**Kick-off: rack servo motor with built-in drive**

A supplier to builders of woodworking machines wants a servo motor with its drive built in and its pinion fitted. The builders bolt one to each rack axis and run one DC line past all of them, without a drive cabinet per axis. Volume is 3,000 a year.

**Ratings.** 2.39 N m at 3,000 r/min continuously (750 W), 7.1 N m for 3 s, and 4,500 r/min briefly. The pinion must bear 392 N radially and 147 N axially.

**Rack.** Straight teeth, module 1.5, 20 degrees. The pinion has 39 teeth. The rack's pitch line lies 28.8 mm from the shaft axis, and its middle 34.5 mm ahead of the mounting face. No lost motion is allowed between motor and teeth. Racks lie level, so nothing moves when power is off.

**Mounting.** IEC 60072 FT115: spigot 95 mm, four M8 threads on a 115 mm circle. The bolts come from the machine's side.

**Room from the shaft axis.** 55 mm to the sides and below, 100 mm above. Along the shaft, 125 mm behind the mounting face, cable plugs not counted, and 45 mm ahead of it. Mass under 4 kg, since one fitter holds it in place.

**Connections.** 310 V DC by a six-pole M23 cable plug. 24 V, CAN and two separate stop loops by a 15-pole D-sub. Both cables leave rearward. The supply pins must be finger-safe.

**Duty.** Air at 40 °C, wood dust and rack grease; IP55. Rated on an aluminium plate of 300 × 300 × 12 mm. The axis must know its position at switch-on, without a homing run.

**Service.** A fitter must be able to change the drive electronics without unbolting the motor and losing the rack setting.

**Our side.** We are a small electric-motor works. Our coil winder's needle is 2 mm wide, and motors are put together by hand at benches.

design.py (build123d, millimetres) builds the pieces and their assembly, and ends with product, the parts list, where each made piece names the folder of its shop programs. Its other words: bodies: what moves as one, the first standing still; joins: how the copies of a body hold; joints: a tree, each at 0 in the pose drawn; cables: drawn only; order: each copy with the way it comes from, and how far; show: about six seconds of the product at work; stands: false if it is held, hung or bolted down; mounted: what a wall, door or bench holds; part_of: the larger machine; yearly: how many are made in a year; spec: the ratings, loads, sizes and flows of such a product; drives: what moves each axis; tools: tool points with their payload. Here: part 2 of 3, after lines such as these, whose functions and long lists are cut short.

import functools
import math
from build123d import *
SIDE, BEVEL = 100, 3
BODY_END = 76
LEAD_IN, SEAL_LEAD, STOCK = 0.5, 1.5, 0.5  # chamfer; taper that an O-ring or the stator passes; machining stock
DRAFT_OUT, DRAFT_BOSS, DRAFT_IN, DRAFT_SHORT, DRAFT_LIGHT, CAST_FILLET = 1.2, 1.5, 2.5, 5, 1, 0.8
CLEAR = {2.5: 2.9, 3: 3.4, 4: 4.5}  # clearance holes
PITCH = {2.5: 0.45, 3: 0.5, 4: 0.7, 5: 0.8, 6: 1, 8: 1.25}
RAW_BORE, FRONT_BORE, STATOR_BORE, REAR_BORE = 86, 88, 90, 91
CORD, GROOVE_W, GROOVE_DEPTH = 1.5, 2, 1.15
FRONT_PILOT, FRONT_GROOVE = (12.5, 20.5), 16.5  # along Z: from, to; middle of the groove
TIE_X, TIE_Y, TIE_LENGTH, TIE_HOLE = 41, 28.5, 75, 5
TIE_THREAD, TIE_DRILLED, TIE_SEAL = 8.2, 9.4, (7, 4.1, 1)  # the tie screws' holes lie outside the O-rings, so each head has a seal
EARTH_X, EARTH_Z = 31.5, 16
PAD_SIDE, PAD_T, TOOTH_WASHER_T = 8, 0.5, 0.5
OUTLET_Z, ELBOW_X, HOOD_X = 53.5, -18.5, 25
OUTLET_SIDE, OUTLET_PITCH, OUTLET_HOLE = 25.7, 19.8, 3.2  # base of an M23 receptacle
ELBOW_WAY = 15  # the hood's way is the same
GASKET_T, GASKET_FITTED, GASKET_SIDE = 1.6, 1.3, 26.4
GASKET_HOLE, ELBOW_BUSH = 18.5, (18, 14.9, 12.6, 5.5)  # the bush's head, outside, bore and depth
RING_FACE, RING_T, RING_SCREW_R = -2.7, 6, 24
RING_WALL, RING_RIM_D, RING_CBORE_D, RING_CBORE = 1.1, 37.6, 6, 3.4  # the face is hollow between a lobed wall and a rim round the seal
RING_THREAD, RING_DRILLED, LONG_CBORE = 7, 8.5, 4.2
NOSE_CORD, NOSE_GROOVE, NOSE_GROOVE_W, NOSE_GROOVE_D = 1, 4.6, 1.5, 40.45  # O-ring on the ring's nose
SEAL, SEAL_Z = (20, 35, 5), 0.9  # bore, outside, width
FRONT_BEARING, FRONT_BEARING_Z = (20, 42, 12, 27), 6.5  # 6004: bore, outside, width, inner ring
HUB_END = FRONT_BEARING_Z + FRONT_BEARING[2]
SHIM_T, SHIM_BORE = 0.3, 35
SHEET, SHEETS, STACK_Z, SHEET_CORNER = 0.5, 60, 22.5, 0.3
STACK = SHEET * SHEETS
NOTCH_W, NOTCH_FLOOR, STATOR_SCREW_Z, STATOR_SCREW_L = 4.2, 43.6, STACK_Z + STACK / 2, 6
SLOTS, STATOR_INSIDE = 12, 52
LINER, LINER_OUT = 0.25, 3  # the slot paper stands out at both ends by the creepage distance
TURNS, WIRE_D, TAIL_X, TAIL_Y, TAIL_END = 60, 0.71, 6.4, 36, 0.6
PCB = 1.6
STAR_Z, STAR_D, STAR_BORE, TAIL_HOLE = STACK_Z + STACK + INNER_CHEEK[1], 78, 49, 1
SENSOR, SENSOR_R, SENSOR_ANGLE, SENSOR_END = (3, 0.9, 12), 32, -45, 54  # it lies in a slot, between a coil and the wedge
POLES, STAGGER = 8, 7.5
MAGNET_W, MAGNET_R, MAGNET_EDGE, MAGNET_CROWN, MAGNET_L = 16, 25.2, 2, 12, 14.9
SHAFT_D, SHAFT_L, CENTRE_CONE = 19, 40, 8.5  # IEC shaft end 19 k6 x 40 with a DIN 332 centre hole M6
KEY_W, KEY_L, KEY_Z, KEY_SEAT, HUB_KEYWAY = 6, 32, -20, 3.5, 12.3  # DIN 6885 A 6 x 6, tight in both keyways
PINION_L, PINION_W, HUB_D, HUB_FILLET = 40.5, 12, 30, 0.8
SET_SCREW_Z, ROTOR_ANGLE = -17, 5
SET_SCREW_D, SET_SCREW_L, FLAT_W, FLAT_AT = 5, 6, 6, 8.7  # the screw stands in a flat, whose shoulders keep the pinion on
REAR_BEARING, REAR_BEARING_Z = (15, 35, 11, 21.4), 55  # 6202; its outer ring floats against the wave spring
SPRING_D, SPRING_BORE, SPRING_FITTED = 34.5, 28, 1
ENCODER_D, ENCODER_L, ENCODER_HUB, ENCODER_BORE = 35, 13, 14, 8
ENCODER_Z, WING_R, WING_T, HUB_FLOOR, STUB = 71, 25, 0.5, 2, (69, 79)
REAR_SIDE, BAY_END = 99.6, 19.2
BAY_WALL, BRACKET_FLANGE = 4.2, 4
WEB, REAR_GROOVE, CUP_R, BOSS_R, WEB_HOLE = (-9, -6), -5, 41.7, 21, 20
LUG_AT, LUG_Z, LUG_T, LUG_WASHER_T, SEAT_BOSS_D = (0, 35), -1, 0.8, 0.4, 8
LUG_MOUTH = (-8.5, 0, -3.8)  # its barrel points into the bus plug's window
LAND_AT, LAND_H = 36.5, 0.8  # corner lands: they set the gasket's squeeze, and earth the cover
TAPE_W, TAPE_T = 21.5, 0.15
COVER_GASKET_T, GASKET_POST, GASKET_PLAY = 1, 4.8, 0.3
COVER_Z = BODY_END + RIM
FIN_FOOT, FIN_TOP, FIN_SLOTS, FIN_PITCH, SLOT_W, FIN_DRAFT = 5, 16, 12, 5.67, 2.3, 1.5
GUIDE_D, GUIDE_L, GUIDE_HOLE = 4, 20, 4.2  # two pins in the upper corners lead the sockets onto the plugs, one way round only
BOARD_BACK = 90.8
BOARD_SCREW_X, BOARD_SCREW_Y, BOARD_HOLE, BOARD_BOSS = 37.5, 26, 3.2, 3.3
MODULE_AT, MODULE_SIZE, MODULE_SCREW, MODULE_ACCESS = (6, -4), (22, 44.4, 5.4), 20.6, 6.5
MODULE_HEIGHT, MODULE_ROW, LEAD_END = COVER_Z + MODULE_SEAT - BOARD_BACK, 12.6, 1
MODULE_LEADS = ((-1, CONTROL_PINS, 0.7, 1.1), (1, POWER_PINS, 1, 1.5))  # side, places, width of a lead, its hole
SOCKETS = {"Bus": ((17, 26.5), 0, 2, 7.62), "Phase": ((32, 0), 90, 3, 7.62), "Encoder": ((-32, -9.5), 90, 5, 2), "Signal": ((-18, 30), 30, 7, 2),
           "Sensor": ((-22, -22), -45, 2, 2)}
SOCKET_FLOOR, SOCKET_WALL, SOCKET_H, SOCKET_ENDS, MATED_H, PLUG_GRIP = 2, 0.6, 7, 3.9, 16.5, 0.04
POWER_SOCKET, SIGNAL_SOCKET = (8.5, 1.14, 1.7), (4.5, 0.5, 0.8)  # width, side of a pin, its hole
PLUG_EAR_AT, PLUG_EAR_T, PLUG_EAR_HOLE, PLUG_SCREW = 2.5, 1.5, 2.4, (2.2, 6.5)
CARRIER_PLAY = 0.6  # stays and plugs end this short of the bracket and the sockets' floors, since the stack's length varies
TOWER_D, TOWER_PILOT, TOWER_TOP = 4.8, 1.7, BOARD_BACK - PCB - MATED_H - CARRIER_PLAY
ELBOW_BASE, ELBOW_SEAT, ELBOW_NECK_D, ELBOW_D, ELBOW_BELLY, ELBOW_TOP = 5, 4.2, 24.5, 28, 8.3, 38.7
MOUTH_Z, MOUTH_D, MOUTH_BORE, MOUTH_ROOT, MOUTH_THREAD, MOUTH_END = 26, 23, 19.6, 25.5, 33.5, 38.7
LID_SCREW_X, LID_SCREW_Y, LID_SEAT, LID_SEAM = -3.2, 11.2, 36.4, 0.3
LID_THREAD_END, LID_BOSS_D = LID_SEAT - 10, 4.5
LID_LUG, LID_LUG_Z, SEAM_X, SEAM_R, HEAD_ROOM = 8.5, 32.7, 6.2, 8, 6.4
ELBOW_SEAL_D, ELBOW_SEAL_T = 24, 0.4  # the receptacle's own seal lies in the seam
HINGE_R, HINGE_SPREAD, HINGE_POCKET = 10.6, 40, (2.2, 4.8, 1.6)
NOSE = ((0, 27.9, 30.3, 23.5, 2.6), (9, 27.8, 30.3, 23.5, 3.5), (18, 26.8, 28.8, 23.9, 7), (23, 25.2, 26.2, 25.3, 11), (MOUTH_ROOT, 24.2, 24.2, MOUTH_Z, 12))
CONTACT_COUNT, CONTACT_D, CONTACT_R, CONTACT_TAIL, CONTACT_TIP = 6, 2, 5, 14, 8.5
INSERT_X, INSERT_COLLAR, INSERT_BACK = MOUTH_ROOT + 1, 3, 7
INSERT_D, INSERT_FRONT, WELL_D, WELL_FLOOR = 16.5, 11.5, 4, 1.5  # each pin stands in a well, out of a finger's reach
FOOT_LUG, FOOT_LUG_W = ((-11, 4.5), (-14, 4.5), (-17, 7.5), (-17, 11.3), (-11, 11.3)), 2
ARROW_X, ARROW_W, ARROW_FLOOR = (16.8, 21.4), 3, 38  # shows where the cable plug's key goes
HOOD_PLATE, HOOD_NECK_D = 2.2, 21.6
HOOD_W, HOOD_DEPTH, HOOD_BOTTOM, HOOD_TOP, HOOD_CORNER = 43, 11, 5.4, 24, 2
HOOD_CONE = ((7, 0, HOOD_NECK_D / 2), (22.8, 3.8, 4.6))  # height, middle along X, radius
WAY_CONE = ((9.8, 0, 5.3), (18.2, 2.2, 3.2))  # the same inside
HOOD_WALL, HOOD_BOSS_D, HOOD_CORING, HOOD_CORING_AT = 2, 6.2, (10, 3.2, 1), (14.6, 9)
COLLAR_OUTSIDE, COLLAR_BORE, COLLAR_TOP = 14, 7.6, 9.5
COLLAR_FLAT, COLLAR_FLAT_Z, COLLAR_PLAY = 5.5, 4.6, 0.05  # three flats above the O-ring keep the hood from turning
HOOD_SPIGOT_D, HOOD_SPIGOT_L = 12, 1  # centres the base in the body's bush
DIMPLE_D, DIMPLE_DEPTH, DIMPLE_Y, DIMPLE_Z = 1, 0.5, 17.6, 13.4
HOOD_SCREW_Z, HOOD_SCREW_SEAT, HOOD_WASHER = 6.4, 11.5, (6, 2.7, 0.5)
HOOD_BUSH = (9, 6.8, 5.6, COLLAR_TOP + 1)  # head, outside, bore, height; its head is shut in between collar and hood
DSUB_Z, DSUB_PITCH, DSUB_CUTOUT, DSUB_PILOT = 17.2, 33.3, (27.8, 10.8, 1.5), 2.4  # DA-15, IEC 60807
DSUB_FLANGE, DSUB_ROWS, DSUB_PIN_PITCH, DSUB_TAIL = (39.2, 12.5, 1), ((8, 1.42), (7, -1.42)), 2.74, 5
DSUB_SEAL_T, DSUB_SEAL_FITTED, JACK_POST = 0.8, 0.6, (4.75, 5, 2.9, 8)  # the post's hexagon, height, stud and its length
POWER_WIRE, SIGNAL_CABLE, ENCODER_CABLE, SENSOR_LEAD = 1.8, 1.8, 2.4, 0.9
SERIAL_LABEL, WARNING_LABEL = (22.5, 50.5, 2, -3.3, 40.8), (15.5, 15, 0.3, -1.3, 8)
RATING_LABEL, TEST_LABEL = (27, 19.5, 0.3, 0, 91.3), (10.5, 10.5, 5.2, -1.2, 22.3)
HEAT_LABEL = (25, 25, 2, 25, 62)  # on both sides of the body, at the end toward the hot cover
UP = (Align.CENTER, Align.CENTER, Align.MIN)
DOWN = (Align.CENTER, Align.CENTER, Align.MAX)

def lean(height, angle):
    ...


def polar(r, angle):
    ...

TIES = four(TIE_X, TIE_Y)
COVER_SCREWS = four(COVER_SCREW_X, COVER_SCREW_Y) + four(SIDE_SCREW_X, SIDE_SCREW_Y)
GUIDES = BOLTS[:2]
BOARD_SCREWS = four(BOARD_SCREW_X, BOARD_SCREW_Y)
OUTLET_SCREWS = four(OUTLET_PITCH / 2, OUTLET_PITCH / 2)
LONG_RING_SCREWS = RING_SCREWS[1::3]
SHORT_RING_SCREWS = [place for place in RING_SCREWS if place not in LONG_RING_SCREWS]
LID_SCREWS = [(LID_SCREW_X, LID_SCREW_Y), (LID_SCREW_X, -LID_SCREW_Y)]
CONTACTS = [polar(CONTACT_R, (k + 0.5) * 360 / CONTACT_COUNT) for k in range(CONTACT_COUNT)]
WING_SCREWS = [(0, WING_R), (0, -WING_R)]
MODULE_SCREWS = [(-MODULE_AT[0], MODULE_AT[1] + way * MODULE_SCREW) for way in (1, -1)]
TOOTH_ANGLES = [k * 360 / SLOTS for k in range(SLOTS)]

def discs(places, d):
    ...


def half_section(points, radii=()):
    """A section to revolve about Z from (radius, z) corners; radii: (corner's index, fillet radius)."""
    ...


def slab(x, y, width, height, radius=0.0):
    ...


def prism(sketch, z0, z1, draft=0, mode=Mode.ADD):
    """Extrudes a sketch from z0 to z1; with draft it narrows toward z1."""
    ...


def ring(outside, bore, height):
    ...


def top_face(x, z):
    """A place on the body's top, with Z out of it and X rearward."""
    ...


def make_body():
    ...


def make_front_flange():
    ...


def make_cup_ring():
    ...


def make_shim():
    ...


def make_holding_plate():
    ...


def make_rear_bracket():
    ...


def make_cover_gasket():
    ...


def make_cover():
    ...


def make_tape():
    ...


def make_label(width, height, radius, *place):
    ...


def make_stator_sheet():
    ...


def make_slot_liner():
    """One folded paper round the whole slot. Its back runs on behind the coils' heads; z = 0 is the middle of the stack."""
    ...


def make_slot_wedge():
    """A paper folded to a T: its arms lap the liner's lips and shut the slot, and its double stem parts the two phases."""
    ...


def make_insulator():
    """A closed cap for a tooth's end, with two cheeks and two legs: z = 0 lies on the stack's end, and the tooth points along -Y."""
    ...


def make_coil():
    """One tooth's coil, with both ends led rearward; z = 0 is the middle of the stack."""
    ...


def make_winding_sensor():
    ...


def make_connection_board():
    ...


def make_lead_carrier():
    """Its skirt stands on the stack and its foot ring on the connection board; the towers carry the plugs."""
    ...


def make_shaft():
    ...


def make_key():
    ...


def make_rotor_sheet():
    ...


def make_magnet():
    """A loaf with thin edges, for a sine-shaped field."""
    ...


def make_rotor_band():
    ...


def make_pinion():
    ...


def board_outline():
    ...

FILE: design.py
def make_drive_board():
    with BuildPart() as p:
        prism(board_outline(), 0, PCB)
        prism(discs(BOARD_SCREWS, BOARD_HOLE) + discs([(-x, y) for x, y in MODULE_SCREWS], MODULE_ACCESS), 0, PCB, mode=Mode.SUBTRACT)
        for way, pins, lead, hole in MODULE_LEADS:
            prism(discs([(MODULE_AT[0] + way * MODULE_ROW, MODULE_AT[1] + y) for y in pins], hole), 0, PCB, mode=Mode.SUBTRACT)
        for name, (at, turn, pins, pitch) in SOCKETS.items():
            with Locations(Location(at, turn)), GridLocations(pitch, 0, pins, 1):
                Hole(socket_sizes(name)[-1] / 2)
    return p.part


def make_power_module():
    """SDIP-25L package under the board; z = 0 is the board's underside."""
    width, length, thick = MODULE_SIZE
    with BuildPart() as p:
        with Locations((0, 0, -MODULE_HEIGHT)):
            Box(width, length, thick, align=UP)
        with BuildSketch(Plane.XY):
            with Locations((0, MODULE_SCREW + 2), (0, -MODULE_SCREW - 2)):
                SlotCenterToCenter(4, 3.2, rotation=90)
        extrude(amount=-MODULE_HEIGHT, mode=Mode.SUBTRACT)
        for way, pins, lead, hole in MODULE_LEADS:
            with Locations(*[(way * MODULE_ROW, y, -4) for y in pins]):
                Box(0.6, lead, 4 + PCB + LEAD_END, align=UP)
                Box(0.6, hole + 0.4, 4, align=UP)  # the shoulder sets the module's height
                with Locations((-way, 0)):
                    Box(2, lead, 0.6, align=UP)
    return p.part


def socket_sizes(name):
    at, turn, pins, pitch = SOCKETS[name]
    return (pins - 1) * pitch + SOCKET_ENDS, *(POWER_SOCKET if pitch > 2 else SIGNAL_SOCKET)


def ear_reach(name):
    return socket_sizes(name)[0] / 2 - SOCKET_WALL + PLUG_EAR_AT


def plug_screws(name):
    """Where a plug's two screws stand in the motor's frame."""
    (x, y), turn, pins, pitch = SOCKETS[name]
    return [(-x - dx, y + dy) for dx, dy in (polar(ear_reach(name), turn + side) for side in (0, 180))]


def make_socket(name):
    at, turn, pins, pitch = SOCKETS[name]
    length, width, pin, hole = socket_sizes(name)
    with BuildPart() as p:  # a keyed tray of the header's outer sizes, without its floating contacts
        Box(length, width, SOCKET_H, align=UP)
        with GridLocations(pitch, 0, pins, 1):
            Box(pin, pin, PCB + LEAD_END, align=DOWN)
        with Locations((0, 0, SOCKET_FLOOR)):
            Box(length - 2 * SOCKET_WALL, width - 2 * SOCKET_WALL, SOCKET_H, align=UP, mode=Mode.SUBTRACT)
            with Locations((0, width / 2)):
                Box(2, 2, SOCKET_H, align=UP, mode=Mode.SUBTRACT)
    return p.part


def make_plug(name):
    """A panel plug with a lead-in, a key and two ears; z = 0 is the drive board's face when the plug is right home."""
    length, width, pin, hole = socket_sizes(name)
    with BuildPart() as p:
        prism(slab(0, 0, length - 2 * SOCKET_WALL, width - 2 * SOCKET_WALL + PLUG_GRIP), SOCKET_FLOOR, MATED_H)
        chamfer(p.edges().group_by(Axis.Z)[0], LEAD_IN)
        prism(slab(0, width / 2 - SOCKET_WALL, 1.8, 2 * SOCKET_WALL), SOCKET_FLOOR + 2 * LEAD_IN, MATED_H)
        with BuildSketch(Plane.XY.offset(MATED_H)):
            SlotCenterToCenter(2 * ear_reach(name), TOWER_D)
            with GridLocations(2 * ear_reach(name), 0, 2, 1):
                Circle(PLUG_EAR_HOLE / 2, mode=Mode.SUBTRACT)
        extrude(amount=-PLUG_EAR_T)
    return p.part


def make_encoder_case():
    with BuildPart() as p:
        with BuildSketch():
            SlotCenterToCenter(2 * WING_R, 7, rotation=90)
            Circle(ENCODER_D / 2 - 4)
        extrude(amount=WING_T)
        Cylinder(ENCODER_D / 2 - 6, 2, align=UP)
        prism(discs([(0, 0)], ENCODER_D), 1.5, ENCODER_L)
        chamfer(p.edges().group_by(Axis.Z)[-1], 0.8)
        Hole(ENCODER_HUB / 2 + 0.05)
        prism(discs(WING_SCREWS, CLEAR[3]), 0, WING_T, mode=Mode.SUBTRACT)
    return p.part


def make_encoder_hub():
    floor = STUB[1] - ENCODER_Z
    with BuildPart() as p:
        revolve(half_section([(ENCODER_BORE / 2, 0), (ENCODER_HUB / 2, 0), (ENCODER_HUB / 2, floor + HUB_FLOOR), (CLEAR[3] / 2, floor + HUB_FLOOR), (CLEAR[3] / 2, floor),
                              (ENCODER_BORE / 2, floor)]), Axis.Z)
    return p.part


def make_earth_lug():
    with BuildPart() as p:
        with BuildSketch():
            Circle(3)
            with Locations((-5, 0)):
                Rectangle(8, 3)
            Circle(1.6, mode=Mode.SUBTRACT)
        extrude(amount=LUG_T)
        prism(discs([LUG_MOUTH[:2]], 3.2), LUG_MOUTH[2], LUG_T)
    return p.part


# ---------------------------------------------------------------- outlets

def make_outlet_gasket():
    with BuildPart() as p:
        with BuildSketch():
            RectangleRounded(GASKET_SIDE, GASKET_SIDE, 1)
            Circle(GASKET_HOLE / 2, mode=Mode.SUBTRACT)
            with Locations(*OUTLET_SCREWS):
                Circle(OUTLET_HOLE / 2, mode=Mode.SUBTRACT)
        extrude(amount=GASKET_T)
    return p.part


@functools.cache
def elbow_shell():
    """Column and nose as one hollow solid, before the seam parts them."""
    with BuildPart() as p:
        revolve(half_section([(0, ELBOW_BELLY), (ELBOW_D / 2, ELBOW_BELLY), (ELBOW_D / 2, ELBOW_TOP), (0, ELBOW_TOP)], [(1, 2.5), (2, 1.8)]), Axis.Z)
        for x, width, tall, z, radius in NOSE:
            with BuildSketch(Plane.YZ.offset(x)):
                with Locations((0, z)):
                    RectangleRounded(width, tall, radius)
        loft()
        prism(slab(LID_SCREW_X, 0, LID_LUG, ELBOW_D + 0.6, 2), LID_LUG_Z, ELBOW_TOP - 1)
        prism(discs([(0, 0)], ELBOW_WAY + 2), ELBOW_BELLY, ELBOW_TOP - 2.5, mode=Mode.SUBTRACT)
        with Locations((0, 0, MOUTH_Z)):
            Cylinder(ELBOW_WAY / 2 + 0.5, MOUTH_END, rotation=(0, 90, 0), align=UP, mode=Mode.SUBTRACT)
    return p.part


def elbow_seam(grow=0.0):
    """All that belongs to the base, seen from the side."""
    top, step, rear, lug = LID_SEAT - 0.4 + grow, LID_LUG_Z + grow, SEAM_X + grow, LID_SCREW_X - LID_LUG / 2 - LID_SEAM / 2 + grow
    with BuildSketch() as s:
        Polygon((-ELBOW_D, 0), (ELBOW_D, 0), (ELBOW_D, ELBOW_BELLY + grow), (rear, ELBOW_BELLY + grow), (rear, step), (lug, step), (lug, top), (-ELBOW_D, top), align=None)
        fillet(s.vertices().sort_by_distance((rear, step, 0))[0], SEAM_R + grow)
    return Plane.XZ * s.sketch


def make_elbow_base():
    with BuildPart() as p:
        add(elbow_shell())
        prism(discs([(0, 0)], ELBOW_NECK_D), 0, ELBOW_BELLY)
        extrude(elbow_seam(-LID_SEAM), amount=ELBOW_D, both=True, mode=Mode.INTERSECT)
        prism(discs(LID_SCREWS, LID_BOSS_D), LID_LUG_Z - 1.3, LID_LUG_Z)
        with BuildSketch(Plane.XZ):
            Polygon(*FOOT_LUG, align=None)
        extrude(amount=FOOT_LUG_W / 2, both=True)
        with BuildPart() as foot:
            with BuildSketch():
                RectangleRounded(OUTLET_SIDE, OUTLET_SIDE, 2)
            extrude(amount=ELBOW_BASE)
            fillet(foot.edges().group_by(Axis.Z)[-1], 0.6)
        prism(discs(OUTLET_SCREWS, HEAD_ROOM), ELBOW_SEAT, ELBOW_TOP, mode=Mode.SUBTRACT)
        prism(discs(OUTLET_SCREWS, OUTLET_HOLE) + discs([(0, 0)], ELBOW_WAY + 2), 0, ELBOW_BELLY, mode=Mode.SUBTRACT)
        prism(discs(LID_SCREWS, 2.5), LID_THREAD_END, LID_SEAT, mode=Mode.SUBTRACT)
    return p.part


def make_elbow_seal():
    squeeze = (ELBOW_SEAL_T - LID_SEAM) / 2
    with BuildPart() as p:
        add(ring(ELBOW_SEAL_D, ELBOW_WAY + 2, ELBOW_TOP))
        extrude(elbow_seam(squeeze), amount=ELBOW_D, both=True, mode=Mode.INTERSECT)
        extrude(elbow_seam(squeeze - ELBOW_SEAL_T), amount=ELBOW_D, both=True, mode=Mode.SUBTRACT)
        with Locations((0, 0, MOUTH_Z)):
            Cylinder(ELBOW_WAY / 2 + 0.5, MOUTH_END, rotation=(0, 90, 0), align=UP, mode=Mode.SUBTRACT)
        prism(discs(LID_SCREWS, LID_BOSS_D) + discs(OUTLET_SCREWS, HEAD_ROOM), 0, ELBOW_TOP, mode=Mode.SUBTRACT)
    return p.part


def make_elbow_lid():
    major, plain = MOUTH_D / 2, MOUTH_D / 2 - 0.55
    thread = [q for k in range(int(MOUTH_THREAD - MOUTH_ROOT)) for q in ((plain, MOUTH_ROOT + k + 0.4), (major, MOUTH_ROOT + k + 0.8), (major, MOUTH_ROOT + k + 1))]
    with BuildPart() as mouth:  # M23 x 1 with two flats, its turns drawn as rings
        revolve(half_section([(ELBOW_WAY / 2 + 0.5, MOUTH_ROOT), (plain, MOUTH_ROOT), *thread, (plain, MOUTH_THREAD), (plain, MOUTH_END - LEAD_IN), (plain - LEAD_IN, MOUTH_END),
                              (MOUTH_BORE / 2, MOUTH_END), (MOUTH_BORE / 2, INSERT_X), (ELBOW_WAY / 2 + 0.5, INSERT_X)]), Axis.Z)
        Box(SIDE, 2 * plain + 0.2, SIDE, mode=Mode.INTERSECT)
    with BuildPart() as p:
        add(elbow_shell())
        extrude(elbow_seam(), amount=ELBOW_D, both=True, mode=Mode.SUBTRACT)
        add(Pos(0, 0, MOUTH_Z) * Rot(0, 90, 0) * mouth.part)
        with BuildSketch(Plane.XY.offset(LID_SEAT)):
            with Locations(*[(x, y + math.copysign(3, y)) for x, y in LID_SCREWS]):
                SlotCenterToCenter(6, HEAD_ROOM, rotation=90)
        extrude(amount=5, mode=Mode.SUBTRACT)
        prism(discs(LID_SCREWS, CLEAR[2.5]), LID_LUG_Z, LID_SEAT, mode=Mode.SUBTRACT)
        with Locations((0, 0, ELBOW_TOP)), PolarLocations(HINGE_R, 2, 180 - HINGE_SPREAD / 2, 2 * HINGE_SPREAD):
            Box(*HINGE_POCKET, align=DOWN, mode=Mode.SUBTRACT)
        with BuildSketch(Plane.XY.offset(ARROW_FLOOR)):
            Polygon((ARROW_X[0], ARROW_W / 2), (ARROW_X[0], -ARROW_W / 2), (ARROW_X[1], 0), align=None)
        extrude(amount=1, mode=Mode.SUBTRACT)
    return p.part


def make_elbow_insert():
    """Z runs out of the mouth, from the insert's seat."""
    with BuildPart() as p:
        Cylinder(MOUTH_BORE / 2, INSERT_COLLAR, align=UP)
        Cylinder(INSERT_D / 2, INSERT_FRONT, align=UP)
        prism(discs(CONTACTS, WELL_D), WELL_FLOOR, INSERT_FRONT, mode=Mode.SUBTRACT)
        Cylinder(ELBOW_WAY / 2, INSERT_BACK, align=DOWN)
        with Locations(*CONTACTS):
            Hole(CONTACT_D / 2)
    return p.part


def make_contact():
    with BuildPart() as p:
        prism(discs([(0, 0)], CONTACT_D), CONTACT_TAIL - INSERT_X, CONTACT_TIP)
        fillet(p.edges().group_by(Axis.Z)[-1], 0.8)
    return p.part


def beyond_flats(play=0.0):
    """What the three flats take off the collar; the side with the screw stays round."""
    flat, z = COLLAR_FLAT + play, COLLAR_FLAT_Z + 4 * play
    with BuildPart() as p:
        prism(discs([(0, 0)], COLLAR_OUTSIDE + 1), z, WAY_CONE[0][0])
        prism(slab(flat, 0, 4 * flat, 2 * flat), z, WAY_CONE[0][0], DRAFT_LIGHT, Mode.SUBTRACT)
    return p.part


def hood_base_casting():
    with BuildPart() as p:
        with BuildSketch():
            RectangleRounded(OUTLET_SIDE, OUTLET_SIDE, 1.5)
            with Locations(*OUTLET_SCREWS):
                Circle(OUTLET_HOLE / 2, mode=Mode.SUBTRACT)
        extrude(amount=HOOD_PLATE)
        foot, top = COLLAR_OUTSIDE / 2, COLLAR_OUTSIDE / 2 - lean(COLLAR_TOP - HOOD_PLATE, DRAFT_LIGHT)
        revolve(half_section([(0, HOOD_PLATE), (foot, HOOD_PLATE), (top, COLLAR_TOP - LEAD_IN), (top - LEAD_IN, COLLAR_TOP), (0, COLLAR_TOP)]), Axis.Z)
        add(beyond_flats(), mode=Mode.SUBTRACT)
        prism(discs([(0, 0)], COLLAR_BORE), 0, COLLAR_TOP, 2, Mode.SUBTRACT)
        prism(discs([(0, 0)], HOOD_SPIGOT_D) - discs([(0, 0)], COLLAR_BORE), 0, -HOOD_SPIGOT_L, DRAFT_SHORT)
    return p.part


def make_hood_base():
    with BuildPart() as p:
        add(hood_base_casting())
        with Locations((0, 0, HOOD_SCREW_Z)):
            Cylinder(2.5 / 2, COLLAR_OUTSIDE, rotation=(0, 90, 0), align=UP, mode=Mode.SUBTRACT)
    return p.part


def make_bush(head, outside, bore, length):
    """Lines a way for wires; z = 0 is the face on which its head lies."""
    with BuildPart() as p:
        Cylinder(head / 2, GASKET_FITTED, align=DOWN)
        Cylinder(outside / 2, length, align=UP)
        Hole(bore / 2)
    return p.part


def leaning_cone(rings):
    with BuildPart() as p:
        for z, x, radius in rings:
            with BuildSketch(Plane.XY.offset(z)):
                with Locations((x, 0)):
                    Circle(radius)
        loft()
    return p.part


def hood_way():
    """The O-ring's gland, the seat for the collar, and the wires' way up from it."""
    gland, mouth = COLLAR_OUTSIDE / 2 + GROOVE_DEPTH, HOOD_PLATE + 0.3
    with BuildPart() as p:
        revolve(half_section([(0, HOOD_PLATE), (gland + 0.3, HOOD_PLATE), (gland, mouth), (gland, HOOD_PLATE + GROOVE_W), (0, HOOD_PLATE + GROOVE_W)]), Axis.Z)
        prism(discs([(0, 0)], COLLAR_OUTSIDE + 2 * COLLAR_PLAY), HOOD_PLATE, WAY_CONE[0][0], DRAFT_LIGHT)
        add(beyond_flats(COLLAR_PLAY), mode=Mode.SUBTRACT)
        add(leaning_cone(WAY_CONE))
    return p.part


def make_hood():
    rear = Plane.YZ.offset(HOOD_DEPTH)
    with BuildPart() as p:
        with BuildSketch(Plane.YZ):
            with Locations((0, (HOOD_BOTTOM + HOOD_TOP) / 2)):
                RectangleRounded(HOOD_W, HOOD_TOP - HOOD_BOTTOM, HOOD_CORNER)
        extrude(amount=HOOD_DEPTH, taper=DRAFT_LIGHT)
        prism(discs([(0, 0)], HOOD_NECK_D), HOOD_PLATE, HOOD_CONE[0][0])
        add(leaning_cone(HOOD_CONE))
        with BuildSketch(Plane.YZ.offset(HOOD_SCREW_SEAT)):
            with Locations((0, HOOD_SCREW_Z)):
                Circle(HOOD_BOSS_D / 2)
        extrude(amount=-3, taper=-2 * DRAFT_LIGHT)
        add(hood_way(), mode=Mode.SUBTRACT)
        with BuildSketch(Plane.YZ):
            with Locations((DIMPLE_Y, DIMPLE_Z), (-DIMPLE_Y, DIMPLE_Z)):
                Circle(DIMPLE_D / 2)
        extrude(amount=DIMPLE_DEPTH, taper=DRAFT_SHORT, mode=Mode.SUBTRACT)
        with BuildSketch(rear):
            with Locations((0, DSUB_Z)):
                RectangleRounded(*DSUB_CUTOUT)
                with GridLocations(DSUB_PITCH, 0, 2, 1):
                    Circle(DSUB_PILOT / 2)
            with Locations((0, HOOD_CORING_AT[1])), GridLocations(2 * HOOD_CORING_AT[0], 0, 2, 1):
                RectangleRounded(*HOOD_CORING)
        extrude(amount=HOOD_WALL - HOOD_DEPTH, taper=DRAFT_LIGHT, mode=Mode.SUBTRACT)
        with Locations((COLLAR_OUTSIDE / 2 - 1, 0, HOOD_SCREW_Z)):
            Cylinder(CLEAR[2.5] / 2, HOOD_DEPTH, rotation=(0, 90, 0), align=UP, mode=Mode.SUBTRACT)
    return p.part


def dsub_flange():
    with BuildSketch() as s:
        RectangleRounded(*DSUB_FLANGE)
        with GridLocations(DSUB_PITCH, 0, 2, 1):
            Circle(3.1 / 2, mode=Mode.SUBTRACT)
    return s.sketch


def make_dsub_seal():
    with BuildPart() as p:
        prism(dsub_flange() - slab(0, 0, 27.2, 10.2, 1.5), 0, DSUB_SEAL_T)
    return p.part


def make_dsub():
    """DA-15 plug; z = 0 is the back of its flange."""
    def shell(width, height):
        with BuildSketch() as s:
            Trapezoid(width, height, 80, rotation=180)
            fillet(s.vertices(), 2)
        return s.sketch
    with BuildPart() as p:
        prism(dsub_flange(), 0, 1)
        prism(shell(27, 9.2), 1, 7)
        prism(shell(26.2, 8.4), 1.5, 7, mode=Mode.SUBTRACT)
        prism(shell(27, 10), -3, 0)
        prism(discs([((k - (n - 1) / 2) * DSUB_PIN_PITCH, y) for n, y in DSUB_ROWS for k in range(n)], 1), -DSUB_TAIL, 6.3)
    return p.part


# ---------------------------------------------------------------- standard parts

def shank(d, length):
    tip = 0.12 * d
    return [(0, -length), (d / 2 - tip, -length), (d / 2, tip - length), (d / 2, 0)]


def make_cap_screw(d, length):
    head, key = {3: (5.5, 2.5), 4: (7, 3)}[d]
    with BuildPart() as p:
        revolve(half_section([*shank(d, length), (head / 2, 0), (head / 2, 0.9 * d), (0.45 * head, d), (0, d)]), Axis.Z)
        with BuildSketch(Plane.XY.offset(d)):
            RegularPolygon(key / 2, 6, major_radius=False)
        extrude(amount=-0.55 * d, mode=Mode.SUBTRACT)
    return p.part


def make_pan_screw(d, length):
    head, high = {2.2: (4.2, 1.8), 2.5: (5, 2.1), 3: (5.6, 2.4), 4: (8, 3.1)}[d]
    with BuildPart() as p:
        revolve(half_section([*shank(d, length), (head / 2, 0), (head / 2, high), (0, high)], [(5, 0.55 * high)]), Axis.Z)
        with BuildSketch(Plane.XY.offset(high)):
            Rectangle(0.55 * head, 0.22 * d)
            Rectangle(0.22 * d, 0.55 * head)
        extrude(amount=-0.55 * high, mode=Mode.SUBTRACT)
    return p.part


def make_set_screw(d, length):
    with BuildPart() as p:
        revolve(half_section([(0, -length), (0.4 * d, -length), (d / 2, 0.1 * d - length), (d / 2, 0), (0, 0)]), Axis.Z)
        with BuildSketch():
            RegularPolygon(d / 4, 6, major_radius=False)
        extrude(amount=-2, mode=Mode.SUBTRACT)
    return p.part


def make_guide_pin():
    with BuildPart() as p:
        Cylinder(GUIDE_D / 2, GUIDE_L, align=UP)
        chamfer(p.edges().filter_by(GeomType.CIRCLE), 0.4)
    return p.part


def make_jack_post(flats, height, d, length):
    with BuildPart() as p:
        with BuildSketch():
            RegularPolygon(flats / 2, 6, major_radius=False, rotation=30)
        extrude(amount=height)
        revolve(half_section([*shank(d, length), (0, 0)]), Axis.Z)
        prism(discs([(0, 0)], 2.85), 1, height, mode=Mode.SUBTRACT)  # 4-40 UNC for the cable plug's screw
    return p.part


def make_earth_pad():
    with BuildPart() as p:
        Box(PAD_SIDE, PAD_SIDE, PAD_T, align=UP)
        Hole(4.2 / 2)
    return p.part


def make_tooth_washer(d, bore, thickness):
    with BuildPart() as p:
        with BuildSketch():
            Circle(d)
            Circle(bore / 2, mode=Mode.SUBTRACT)
            with PolarLocations(d, 10):
                Rectangle(0.45 * d, 0.22 * d, mode=Mode.SUBTRACT)
        extrude(amount=thickness)
    return p.part


def make_inner_ring(bore, outside, width, shoulder):
    return ring(shoulder, bore, width)


def make_outer_ring(bore, outside, width, shoulder):
    with BuildPart() as p:
        add(ring(outside, shoulder + 0.2, width))
        chamfer(p.edges().filter_by(GeomType.CIRCLE).group_by(SortBy.RADIUS)[-1], 0.3)
    return p.part


def make_lip_seal():
    shaft, outside, width = SEAL[0] / 2, SEAL[1] / 2, SEAL[2]
    with BuildPart() as p:
        revolve(half_section([(outside - 0.5, 0), (outside, 0.5), (outside, width), (shaft + 0.6, width), (shaft + 0.8, 2.5), (shaft, 1.5), (shaft + 1, 0.5), (shaft + 2.4, 0.5),
                              (shaft + 2.4, width - 1.3), (outside - 2, width - 1.3), (outside - 2, 0)]), Axis.Z)
    return p.part


def make_o_ring(outside, cord=CORD):
    with BuildPart() as p:
        Torus((outside - cord) / 2, cord / 2)
    return p.part


def make_wave_spring():
    return ring(SPRING_D, SPRING_BORE, SPRING_FITTED)  # it is wavy, and 2.5 high when free


# ---------------------------------------------------------------- assembly

MOTOR = Location(Plane((0, 0, SIDE / 2), x_dir=(0, 1, 0), z_dir=(1, 0, 0)))
ROTOR = MOTOR * Rot(0, 0, ROTOR_ANGLE)
BRACKET, COVER = MOTOR * Pos(0, 0, BODY_END), MOTOR * Pos(0, 0, COVER_Z)
BOARD = MOTOR * Pos(0, 0, BOARD_BACK) * Rot(0, 180, 0)
ELBOW, HOOD = [MOTOR * top_face(x, OUTLET_Z) * Pos(0, 0, GASKET_FITTED) for x in (ELBOW_X, HOOD_X)]
MOUTH = ELBOW * Pos(INSERT_X, 0, MOUTH_Z) * Rot(0, 90, 0) * Rot(0, 0, 90)
DSUB = HOOD * Pos(HOOD_DEPTH + DSUB_SEAL_FITTED, 0, DSUB_Z) * Rot(0, 90, 0) * Rot(0, 0, 90)
HOOD_SCREW = HOOD * Pos(HOOD_SCREW_SEAT, 0, HOOD_SCREW_Z) * Rot(0, 90, 0)
EARTHS = [MOTOR * top_face(x, EARTH_Z) for x in (EARTH_X, -EARTH_X)]
SENSOR_PLACE = MOTOR * Rot(0, 0, SENSOR_ANGLE) * Pos(SENSOR_R, LINER + SENSOR[1] / 2, SENSOR_END)
SLOT_PLACES = [MOTOR * Rot(0, 0, a + 180 / SLOTS) * Pos(0, 0, STACK_Z + STACK / 2) for a in TOOTH_ANGLES]
FORWARD = Rot(180, 0, 0)


def on_board(name):
    (x, y), turn, pins, pitch = SOCKETS[name]
    return BOARD * Pos(x, y, PCB) * Rot(0, 0, turn)


def on_carrier(name):
    return on_board(name) * Pos(0, 0, CARRIER_PLAY)

if __name__ == "__main__":
    stator_sheet, rotor_sheet, insulator, coil, magnet = make_stator_sheet(), make_rotor_sheet(), make_insulator(), make_coil(), make_magnet()
    gasket, contact, earth_pad, tooth_washer = make_outlet_gasket(), make_contact(), make_earth_pad(), make_tooth_washer(4, 4.3, TOOTH_WASHER_T)
    cap_m3x8, cap_m3x10, cap_m3x20, tie_screw = make_cap_screw(3, 8), make_cap_screw(3, 10), make_cap_screw(3, 20), make_cap_screw(4, TIE_LENGTH)
    pan = {size: make_pan_screw(*size) for size in (PLUG_SCREW, (2.5, 8), (3, 4), (3, 8), (3, 10), (4, 8))}
    tie_seal, jack_post, heat_label = ring(*TIE_SEAL), make_jack_post(*JACK_POST), make_label(*HEAT_LABEL)
    liner, wedge, guide_pin, cap_m3x12 = make_slot_liner(), make_slot_wedge(), make_guide_pin(), make_cap_screw(3, 12)
    assembly = Compound(children=[
        MOTOR * make_body(),  # Body-1
        MOTOR * make_front_flange(),  # Front flange-1
        MOTOR * Pos(0, 0, FRONT_GROOVE) * make_o_ring(FRONT_BORE),  # Front O-ring-1
        MOTOR * make_cup_ring(),  # Cup ring-1
        MOTOR * Pos(0, 0, NOSE_GROOVE) * make_o_ring(FRONT_BEARING[1], NOSE_CORD),  # Nose O-ring-1
        MOTOR * Pos(0, 0, SEAL_Z) * make_lip_seal(),  # Lip seal-1
        MOTOR * Pos(0, 0, FRONT_BEARING_Z - SHIM_T) * make_shim(),  # Shim-1
        MOTOR * Pos(0, 0, HUB_END) * make_holding_plate(),  # Holding plate-1
        *[MOTOR * Pos(x, y, RING_FACE + RING_CBORE) * FORWARD * cap_m3x8 for x, y in SHORT_RING_SCREWS],  # Ring screw
        *[MOTOR * Pos(x, y, RING_FACE + LONG_CBORE) * FORWARD * cap_m3x20 for x, y in LONG_RING_SCREWS],  # Plate screw
        MOTOR * Pos(0, 0, FRONT_BEARING_Z) * make_outer_ring(*FRONT_BEARING),  # Front bearing outer ring-1
        MOTOR * Pos(0, 0, FRONT_BEARING_Z) * make_inner_ring(*FRONT_BEARING),  # Front bearing inner ring-1
        MOTOR * Pos(0, 0, REAR_BEARING_Z) * make_outer_ring(*REAR_BEARING),  # Rear bearing outer ring-1
        MOTOR * Pos(0, 0, REAR_BEARING_Z) * make_inner_ring(*REAR_BEARING),  # Rear bearing inner ring-1
        MOTOR * Pos(0, 0, REAR_BEARING_Z + REAR_BEARING[2]) * make_wave_spring(),  # Wave spring-1
        *[MOTOR * Pos(0, 0, STACK_Z + k * SHEET) * stator_sheet for k in range(SHEETS)],  # Stator sheet
        *[MOTOR * Rot(0, 0, a) * Pos(0, 0, STACK_Z) * Rot(0, 180, 0) * insulator for a in TOOTH_ANGLES],  # Insulator
        *[MOTOR * Rot(0, 0, a) * Pos(0, 0, STACK_Z + STACK) * insulator for a in TOOTH_ANGLES],  # Insulator
        *[MOTOR * Rot(0, 0, a) * Pos(0, 0, STACK_Z + STACK / 2) * coil for a in TOOTH_ANGLES],  # Coil
        *[place * liner for place in SLOT_PLACES],  # Slot liner
        *[place * wedge for place in SLOT_PLACES],  # Slot wedge
        SENSOR_PLACE * make_winding_sensor(),  # Winding sensor-1
        MOTOR * Pos(0, 0, STAR_Z) * make_connection_board(),  # Connection board-1
        MOTOR * make_lead_carrier(),  # Lead carrier-1
        MOTOR * Pos(0, -NOTCH_FLOOR - STATOR_SCREW_L, STATOR_SCREW_Z) * Rot(90, 0, 0) * make_set_screw(4, STATOR_SCREW_L),  # Stator screw-1
        ROTOR * make_shaft(),  # Shaft-1
        *[ROTOR * Pos(0, 0, STACK_Z + k * SHEET) * rotor_sheet for k in range(SHEETS // 2)],  # Rotor sheet
        *[ROTOR * Pos(0, 0, STACK_Z + (k + 1) * SHEET) * FORWARD * rotor_sheet for k in range(SHEETS // 2, SHEETS)],  # Rotor sheet
        *[ROTOR * Rot(0, 0, STAGGER * (0.5 - row) + k * 360 / POLES) * Pos(0, 0, STACK_Z + row * (STACK - MAGNET_L)) * magnet for row in (0, 1) for k in range(POLES)],  # Magnet
        ROTOR * Pos(0, 0, STACK_Z) * make_rotor_band(),  # Rotor band-1
        ROTOR * Pos(SHAFT_D / 2 - KEY_SEAT, 0, KEY_Z) * make_key(),  # Key-1
        ROTOR * make_pinion(),  # Pinion-1
        ROTOR * Pos(0, FLAT_AT + SET_SCREW_L, SET_SCREW_Z) * Rot(-90, 0, 0) * make_set_screw(SET_SCREW_D, SET_SCREW_L),  # Set screw-1
        BRACKET * make_rear_bracket(),  # Rear bracket-1
        BRACKET * Pos(0, 0, REAR_GROOVE) * make_o_ring(REAR_BORE),  # Rear O-ring-1
        *[BRACKET * Pos(x, y, BRACKET_FLANGE) * tie_seal for x, y in TIES],  # Tie seal
        *[BRACKET * Pos(x, y, BRACKET_FLANGE + TIE_SEAL[2]) * tie_screw for x, y in TIES],  # Tie screw
        MOTOR * Pos(0, 0, ENCODER_Z) * make_encoder_case(),  # Encoder case-1
        MOTOR * Pos(0, 0, ENCODER_Z) * make_encoder_hub(),  # Encoder hub-1
        MOTOR * Pos(0, 0, STUB[1] + HUB_FLOOR) * cap_m3x8,  # Encoder screw-1
        *[MOTOR * Pos(x, y, ENCODER_Z + WING_T) * pan[3, 4] for x, y in WING_SCREWS],  # Wing screw
        BRACKET * Pos(*LUG_AT, LUG_Z) * make_earth_lug(),  # Earth lug-1
        BRACKET * Pos(*LUG_AT, LUG_Z + LUG_T) * make_tooth_washer(3, 3.2, LUG_WASHER_T),  # Lug washer-1
        BRACKET * Pos(*LUG_AT, LUG_Z + LUG_T + LUG_WASHER_T) * pan[3, 8],  # Lug screw-1
        COVER * Pos(0, 0, -(COVER_GASKET_T + LAND_H) / 2) * make_cover_gasket(),  # Cover gasket-1
        COVER * make_cover(),  # Finned cover-1
        *[COVER * Pos(x, y, FIN_FOOT - STOCK) * cap_m3x12 for x, y in COVER_SCREWS],  # Cover screw
        *[COVER * Pos(x, y, FIN_FOOT - GUIDE_L) * guide_pin for x, y in GUIDES],  # Guide pin
        BOARD * make_drive_board(),  # Drive board-1
        BOARD * Pos(*MODULE_AT) * make_power_module(),  # Power module-1
        *[BOARD * Pos(-x, y, MODULE_SIZE[2] - MODULE_HEIGHT) * cap_m3x10 for x, y in MODULE_SCREWS],  # Module screw
        *[BOARD * Pos(x, y, PCB) * pan[3, 8] for x, y in BOARD_SCREWS],  # Board screw
        on_board("Bus") * make_socket("Bus"),  # Bus socket-1
        on_carrier("Bus") * make_plug("Bus"),  # Bus plug-1
        on_board("Phase") * make_socket("Phase"),  # Phase socket-1
        on_carrier("Phase") * make_plug("Phase"),  # Phase plug-1
        on_board("Encoder") * make_socket("Encoder"),  # Encoder socket-1
        on_carrier("Encoder") * make_plug("Encoder"),  # Encoder plug-1
        on_board("Signal") * make_socket("Signal"),  # Signal socket-1
        on_carrier("Signal") * make_plug("Signal"),  # Signal plug-1
        on_board("Sensor") * make_socket("Sensor"),  # Sensor socket-1
        on_carrier("Sensor") * make_plug("Sensor"),  # Sensor plug-1
        *[MOTOR * Pos(x, y, TOWER_TOP + PLUG_EAR_T) * pan[PLUG_SCREW] for name in SOCKETS for x, y in plug_screws(name)],  # Plug screw
        *[place * Pos(0, 0, -(GASKET_T + GASKET_FITTED) / 2) * gasket for place in (ELBOW, HOOD)],  # Outlet gasket
        ELBOW * Pos(0, 0, -GASKET_FITTED) * FORWARD * make_bush(*ELBOW_BUSH),  # Elbow bush-1
        HOOD * Pos(0, 0, -GASKET_FITTED) * FORWARD * make_bush(*ELBOW_BUSH),  # Hood bush-1
        ELBOW * make_elbow_base(),  # Elbow base-1
        *[ELBOW * Pos(x, y, ELBOW_SEAT) * pan[3, 10] for x, y in OUTLET_SCREWS],  # Elbow screw
        ELBOW * make_elbow_seal(),  # Elbow seal-1
        ELBOW * make_elbow_lid(),  # Elbow lid-1
        *[ELBOW * Pos(x, y, LID_SEAT) * pan[2.5, 8] for x, y in LID_SCREWS],  # Lid screw
        MOUTH * make_elbow_insert(),  # Elbow insert-1
        *[MOUTH * Pos(x, y) * contact for x, y in CONTACTS],  # Contact
        HOOD * Pos(0, 0, COLLAR_TOP) * FORWARD * make_bush(*HOOD_BUSH),  # Wire bush-1
        HOOD * make_hood_base(),  # Hood base-1
        *[HOOD * Pos(x, y, HOOD_PLATE) * pan[3, 8] for x, y in OUTLET_SCREWS],  # Hood base screw
        HOOD * Pos(0, 0, HOOD_PLATE + GROOVE_W / 2) * make_o_ring(COLLAR_OUTSIDE + 2 * CORD),  # Hood O-ring-1
        HOOD * make_hood(),  # Hood-1
        HOOD_SCREW * ring(*HOOD_WASHER),  # Hood washer-1
        HOOD_SCREW * Pos(0, 0, HOOD_WASHER[2]) * pan[2.5, 8],  # Hood screw-1
        DSUB * Pos(0, 0, -(DSUB_SEAL_T + DSUB_SEAL_FITTED) / 2) * make_dsub_seal(),  # D-sub seal-1
        DSUB * make_dsub(),  # D-sub plug-1
        *[DSUB * Pos(way * DSUB_PITCH / 2, 0, 1) * jack_post for way in (1, -1)],  # Jack post
        *[place * earth_pad for place in EARTHS],  # Earth pad
        *[place * Pos(0, 0, PAD_T) * tooth_washer for place in EARTHS],  # Tooth washer
        *[place * Pos(0, 0, PAD_T + TOOTH_WASHER_T) * pan[4, 8] for place in EARTHS],  # Earth screw
        BRACKET * make_tape(),  # Tape-1
        MOTOR * Rot(0, 0, 90) * top_face(*SERIAL_LABEL[3:]) * make_label(*SERIAL_LABEL),  # Serial label-1
        MOTOR * top_face(*WARNING_LABEL[3:]) * make_label(*WARNING_LABEL),  # Warning label-1
        MOTOR * top_face(*TEST_LABEL[3:]) * make_label(*TEST_LABEL),  # Test label-1
        *[MOTOR * Rot(0, 0, 90 * side) * top_face(side * HEAT_LABEL[3], HEAT_LABEL[4]) * heat_label for side in (1, -1)],  # Heat label
        MOTOR * top_face(*RATING_LABEL[3:]) * Pos(0, 0, (REAR_SIDE - SIDE) / 2 + TAPE_T) * make_label(*RATING_LABEL),  # Rating label-1
    ])


def names(piece, count, first=1):
    return [f"{piece}-{k}" for k in range(first, first + count)]


def made(folder, material, finish):
    return {"folder": folder, "material": material, "finish": finish}


def bought(name, finish=None, material=None, grams=None, **more):
    words = {"bought": name, "finish": finish, "material": material, "grams": grams, **more}
    return {key: value for key, value in words.items() if value is not None}


def put(copies, way=None, travel=40, **more):
    step = {"put": [copies] if isinstance(copies, str) else copies, **more}
    return {**step, "from": way, "travel": travel} if way else step


def way(place, point, direction):
    """A cable's point and heading, given in a piece's frame."""
    start, end = (place * Pos(*point)).position, (place * Pos(*(Vector(point) + Vector(direction)))).position
    return ["frame", [round(v, 2) for v in start], [round(v, 3) for v in (end - start).normalized()]]


def plug_mouth(name, pin):
    at, turn, pins, pitch = SOCKETS[name]
    return way(on_carrier(name), ((pin - (pins + 1) / 2) * pitch, 0, MATED_H), (0, 0, -1))


def round_carrier(d, angle, end):
    """Rearward between the body's bore and the carrier's skirt, round its edge onto the deck, and through a window to the lead's end."""
    start, level = Vector(*polar((REAR_BORE - d) / 2 - 0.2, angle)), BODY_END + WEB[0] - d / 2 - 0.2
    x, y, z = (MOTOR.inverse() * Pos(*end[1])).position
    run = Vector(x, y) - start
    bend = min(3 * d, run.length / 2)
    return [way(MOTOR, start + (0, 0, level - bend), (0, 0, 1)), way(MOTOR, start + run.normalized() * bend + (0, 0, level), run), end]


def from_elbow(contact):
    x, y = CONTACTS[contact]
    return [way(MOUTH, (x, y, CONTACT_TAIL - INSERT_X), (0, 0, -1)), way(ELBOW, (1, x, MOUTH_Z + y - 13), (0, 0, -1)), way(ELBOW, (0, 0.7 * x, -4), (0, 0, -1))]


def from_hood(k):
    x, y = polar(0.8 * SIGNAL_CABLE, 60 + 120 * k)
    return [way(DSUB, (2 * y, -x, -DSUB_TAIL), (0, 0, -1)), way(HOOD, (x, y, COLLAR_TOP), (0, 0, -1)), way(HOOD, (x, y, -1), (-0.15, 0.15, -1))]


def plug_steps(*plugs):
    screws = [screw for name in plugs for screw in names("Plug screw", 2, 1 + 2 * list(SOCKETS).index(name))]
    return [put([f"{name} plug-1" for name in plugs], REAR, 30), put(screws, REAR, 35)]


FRONT, REAR, TOP, BELOW, NEAR = [-1, 0, 0], [1, 0, 0], [0, 0, 1], [0, 0, -1], [0, -1, 0]
STATOR_SHEETS, ROTOR_SHEETS, MAGNETS, COILS = names("Stator sheet", SHEETS), names("Rotor sheet", SHEETS), names("Magnet", 2 * POLES), names("Coil", SLOTS)
AT_KEY, AT_SET_SCREW = [0, *polar(1, ROTOR_ANGLE)], [0, *polar(1, ROTOR_ANGLE + 90)]
PINION_AT = [PINION_W / 2 - PINION_L, 0, SIDE / 2]
LINERS, WEDGES = names("Slot liner", SLOTS), names("Slot wedge", SLOTS)
ELBOW_NAME = "M23 x 1 angled receptacle, 6 poles, 630 V 28 A, IP65"
ENCODER_NAME = "absolute multi-turn hollow-shaft encoder, 17 bit, no battery, SPI, 5 V 100 mA, 115 C, insulated for 1.5 kV"

product = {
    "name": "Servo motor with built-in drive and pinion",
    "yearly": 3000,
    "part_of": "woodworking machine",
    "stands": False,
    "mounted": ["Front flange-1"],  # four M8 bolts from the machine's side go into the body, and clamp the flange between the two
    "pieces": {
        "Body": made("body", "aluminium 6063-T6", "#27262a paint"),
        "Front flange": made("front_flange", "aluminium A380", "aluminium"),
        "Cup ring": made("cup_ring", "aluminium 6061-T6", "black paint"),
        "Shim": made("shim", "stainless steel 304", "stainless steel"),
        "Holding plate": made("holding_plate", "stainless steel 304", "stainless steel"),  # not magnetic, since it stands beside the magnets
        "Stator sheet": made("stator_sheet", "electrical steel M400-50A", "steel"),
        "Insulator": made("insulator", "PPS-GF40", "black plastic"),  # it bears the hottest winding, and is UL 94 V-0 by nature
        "Connection board": made("connection_board", "FR4", "green plastic"),
        "Lead carrier": made("lead_carrier", "PBT-GF30 V0", "black plastic"),
        "Shaft": made("shaft", "steel C45", "blackened steel"),
        "Rotor sheet": made("rotor_sheet", "electrical steel M400-50A", "steel"),
        "Pinion": made("pinion", "steel C45", "blackened steel"),
        "Rear bracket": made("rear_bracket", "aluminium A380", "#3d3b38 paint"),
        "Cover gasket": made("cover_gasket", "rubber NBR", "black rubber"),
        "Finned cover": made("finned_cover", "aluminium A380", "#3d3b38 paint"),
        "Drive board": made("drive_board", "FR4", "green plastic"),
        "Outlet gasket": made("outlet_gasket", "rubber NBR", "black rubber"),
        "Hood base": made("hood_base", "zinc", "nickel"),
        "Hood": made("hood", "PA6-GF30", "#5c4a46 plastic"),
        "Coil": bought(f"enamelled copper wire {WIRE_D}, class 180, {TURNS} turns", "copper", "copper", 21),
        "Slot liner": bought("aramid slot insulation paper 0.25, class 180", "#e8dfc0 plastic", "aramid", 0.4),
        "Slot wedge": bought("aramid slot closure with phase separator 0.25, class 180", "#e8dfc0 plastic", "aramid", 0.25),
        "Winding sensor": bought("flat NTC slot sensor 10k, 200 C, sleeved for 2.5 kV", "brown plastic", "polyimide", 0.1),
        "Magnet": bought("NdFeB loaf magnet N42SH, 16 x 14.9 x 3.7, nickel plated", "nickel", "NdFeB", 5.8),
        "Rotor band": bought("aramid banding tape with epoxy, 0.2 thick", "#c9a93a plastic", "aramid", 1.3),
        "Front bearing outer ring": bought("BEARING 6004"),
        "Front bearing inner ring": bought("BEARING 6004"),
        "Rear bearing outer ring": bought("BEARING 6202"),
        "Rear bearing inner ring": bought("BEARING 6202"),
        "Wave spring": bought("wave spring washer for a 35 bearing, 2.5 free, 100 N", "blackened steel", "spring steel", 1),
        "Lip seal": bought("shaft seal 20 x 35 x 5 FKM", "black rubber", "rubber FKM", 5),
        "Front O-ring": bought("ORING 85x1.5", material="rubber NBR"),
        "Rear O-ring": bought("ORING 88x1.5", material="rubber NBR"),
        "Nose O-ring": bought("ORING 40x1", material="rubber NBR"),
        "Hood O-ring": bought("ORING 14x1.5", material="rubber NBR"),
        "Tie seal": bought("bonded sealing washer M4, 4.1 x 7 x 1, steel with an NBR lip", "zinc steel", "steel DC01", 0.2),
        "Hood washer": bought("NYLON M2.5"),
        "D-sub seal": bought("panel seal for a D-sub DA-15, 0.8 thick", "black rubber", "silicone", 0.2),
        "Key": bought("parallel key DIN 6885 A 6 x 6 x 32", "steel", "steel C45", 8.7),
        "Guide pin": bought("ISO2338 4x20"),
        "Set screw": bought("ISO4026 M5x6", "blackened steel"),
        "Stator screw": bought("ISO4026 M4x6", "blackened steel"),
        "Encoder case": bought(ENCODER_NAME, "black plastic", "PBT-GF30", 22),
        "Encoder hub": bought(ENCODER_NAME, "stainless steel", "stainless steel 303", 8),
        "Power module": bought("three-phase IGBT power module STGIPS30C60, 600 V 30 A", "black plastic", "epoxy", 13),  # it lies on the cover in thermal paste
        "Bus socket": bought("floating blind-mate header, 2 poles at 7.62, 600 V 20 A, 125 C", "white plastic", "PA6-GF30", 0.8),
        "Bus plug": bought("blind-mate panel plug, 2 poles at 7.62, 600 V 20 A, 125 C", "white plastic", "PA6-GF30", 1.4),
        "Phase socket": bought("floating blind-mate header, 3 poles at 7.62, 600 V 20 A, 125 C", "white plastic", "PA6-GF30", 1.2),
        "Phase plug": bought("blind-mate panel plug, 3 poles at 7.62, 600 V 20 A, 125 C", "white plastic", "PA6-GF30", 2.2),
        "Encoder socket": bought("floating blind-mate header, 5 poles at 2, 125 C", "white plastic", "PA6-GF30", 0.3),
        "Encoder plug": bought("blind-mate panel plug, 5 poles at 2, side entry, 125 C", "white plastic", "PA6-GF30", 0.7),
        "Signal socket": bought("floating blind-mate header, 7 poles at 2, 125 C", "white plastic", "PA6-GF30", 0.4),
        "Signal plug": bought("blind-mate panel plug, 7 poles at 2, 125 C", "white plastic", "PA6-GF30", 0.9),
        "Sensor socket": bought("floating blind-mate header, 2 poles at 2, 125 C", "white plastic", "PA6-GF30", 0.2),
        "Sensor plug": bought("blind-mate panel plug, 2 poles at 2, 125 C", "white plastic", "PA6-GF30", 0.4),
        "Plug screw": bought("TAPPING 2.2x6.5"),
        "Wire bush": bought("flanged nylon wire bushing for a 7 hole", "black plastic", "PA6", 0.3),
        "Elbow bush": bought("flanged nylon wire bushing for a 15 hole", "black plastic", "PA6", 0.5),
        "Hood bush": bought("flanged nylon wire bushing for a 15 hole", "black plastic", "PA6", 0.5),
        "Earth lug": bought("right-angle ring terminal M3 for 1 mm2", "tin", "copper", 0.5),
        "Elbow base": bought(ELBOW_NAME + ": base", "nickel", "zinc", 50, threads=[
            {"male": False, "d": 2.5, "pitch": PITCH[2.5], "from": [x, y, LID_LUG_Z], "to": [x, y, LID_THREAD_END]} for x, y in LID_SCREWS]),
        "Elbow lid": bought(ELBOW_NAME + ": lid with mouth", "nickel", "zinc", 70),
        "Elbow seal": bought(ELBOW_NAME + ": moulded seal", "black rubber", "rubber FKM", 0.2),
        "Elbow insert": bought("M23 contact insert, 6 poles, finger-safe IPXXB", "black plastic", "PBT-GF30 V0", 4.5),
        "Contact": bought("crimp pin contact 2 mm, 28 A", "gold", "brass C360", 0.6),
        "D-sub plug": bought("D-sub DA-15 panel plug, solder cups, IP67", "nickel", "steel DC01", 8),
        "Ring screw": bought("ISO4762 M3x8", "blackened steel"),
        "Plate screw": bought("ISO4762 M3x20", "blackened steel"),
        "Tie screw": bought("ISO4762 M4x75"),  # tightened to 3 N m
        "Encoder screw": bought("ISO4762 M3x8"),
        "Wing screw": bought("ISO7045 M3x4"),
        "Lug screw": bought("ISO7045 M3x8"),
        "Cover screw": bought("ISO4762 M3x12", "blackened steel"),
        "Module screw": bought("ISO4762 M3x10"),
        "Board screw": bought("ISO7045 M3x8"),
        "Elbow screw": bought("ISO7045 M3x10"),
        "Lid screw": bought("ISO7045 M2.5x8"),
        "Hood base screw": bought("ISO7045 M3x8"),
        "Hood screw": bought("ISO7045 M2.5x8"),
        "Jack post": bought("D-sub jack post 4-40 UNC with a thread-forming stud 2.9 x 8", "nickel", "free-cutting steel 11SMnPb30", 0.9, threads=[
            {"male": True, "d": JACK_POST[2], "pitch": -1.1, "from": [0, 0, 0], "to": [0, 0, -JACK_POST[3]]}]),
        "Earth screw": bought("ISO7045 M4x8", "brass"),
        "Tooth washer": bought("serrated lock washer DIN 6798 A 4.3", "brass", "phosphor bronze", 0.1),
        "Lug washer": bought("serrated lock washer DIN 6798 A 3.2", "zinc steel", "spring steel", 0.05),
        "Earth pad": bought("square terminal washer M4, 8 x 8", "tin", "brass C260", 0.2),
        "Tape": bought("polyimide adhesive tape, two turns", "#f59a00 clear", "polyimide", 1.5, flexible=True),
        "Serial label": bought("adhesive label 50 x 22", "white plastic", "PET", 0.2),
        "Warning label": bought("adhesive label 15 x 15", "white plastic", "PET", 0.05),
        "Test label": bought("adhesive label, round 10", "#52b553 plastic", "PET", 0.02),
        "Heat label": bought("adhesive hot-surface warning label 25 x 25", "#f5c400 plastic", "PET", 0.1),
        "Rating label": bought("adhesive label 27 x 20", "white plastic", "PET", 0.1),
    },
    "bodies": {
        "frame": ["Body-1"],
        "rotor": ["Shaft-1", *ROTOR_SHEETS, *MAGNETS, "Rotor band-1", "Front bearing inner ring-1", "Rear bearing inner ring-1",
                  "Key-1", "Pinion-1", "Set screw-1", "Encoder hub-1", "Encoder screw-1"],
    },
    # Every machine screw without a lock washer is set in thread locker, which also seals the stator screw and the open holes under the outlets
    "joins": [
        *[[a, b, "glue"] for sheets in (STATOR_SHEETS, ROTOR_SHEETS) for a, b in zip(sheets, sheets[1:])],  # bonding varnish
        *[[sheet, "Body-1", "press"] for sheet in STATOR_SHEETS],  # the body is heated and shrunk on
        *[[sheet, "Shaft-1", "press"] for sheet in ROTOR_SHEETS],
        *[[magnet, ROTOR_SHEETS[SHEETS // 4 + k // POLES * SHEETS // 2], "glue"] for k, magnet in enumerate(MAGNETS)],  # to all sheets under it
        *[["Rotor band-1", magnet, "glue"] for magnet in MAGNETS],
        *[[coil, f"Insulator-{k + 1 + end}", "tie"] for k, coil in enumerate(COILS) for end in (0, SLOTS)],  # wound on, then varnished under vacuum
        *[[coil, "Connection board-1", "solder"] for coil in COILS],
        *[[liner, STATOR_SHEETS[SHEETS // 2], "glue"] for liner in LINERS],  # the same varnish bonds the papers and the sensor
        *[[wedge, liner, "glue"] for wedge, liner in zip(WEDGES, LINERS)],
        ["Winding sensor-1", WEDGES[SENSOR_ANGLE * SLOTS // 360], "glue"],
        ["Pinion-1", "Shaft-1", "press"],
        *[[pin, "Finned cover-1", "press"] for pin in names("Guide pin", 2)],
        ["Front bearing inner ring-1", "Shaft-1", "press"],
        ["Rear bearing inner ring-1", "Shaft-1", "press"],
        ["Lip seal-1", "Cup ring-1", "press"],
        *[[screw, "Front flange-1", "glue"] for screw in names("Plate screw", 2)],  # bedded in thread sealant, since their holes lead inside
        ["Power module-1", "Drive board-1", "solder"],
        *[[f"{name} socket-1", "Drive board-1", "solder"] for name in SOCKETS],
        *[[f"{name} plug-1", f"{name} socket-1", "press"] for name in SOCKETS],  # their contacts grip, and part as the cover is lifted
        ["Elbow insert-1", "Elbow lid-1", "press"],
        *[[contact, "Elbow insert-1", "press"] for contact in names("Contact", CONTACT_COUNT)],  # crimped to their wires, then clipped in
        ["Tape-1", "Rear bracket-1", "glue"],
        *[[f"{name} label-1", "Body-1", "glue"] for name in ("Serial", "Warning", "Test")],
        *[[label, "Body-1", "glue"] for label in names("Heat label", 2)],
        ["Rating label-1", "Tape-1", "glue"],
    ],
    "joints": [{"name": "shaft", "type": "hinge", "on": "frame", "moves": "rotor", "at": [0, 0, SIDE / 2], "axis": [1, 0, 0]}],
    # All twelve coils and sixteen magnets drive it; the speed is the brief 4500 r/min
    "drives": [{"joint": "shaft", "by": ["Coil-1", "Magnet-1"], "rated": 2.39, "peak": 7.1, "speed": 27000, "brake": False}],
    "tools": [{"on": "Pinion-1", "at": PINION_AT, "payload_kg": 40}],  # it carries nothing: this is the shaft's rated radial load of 392 N
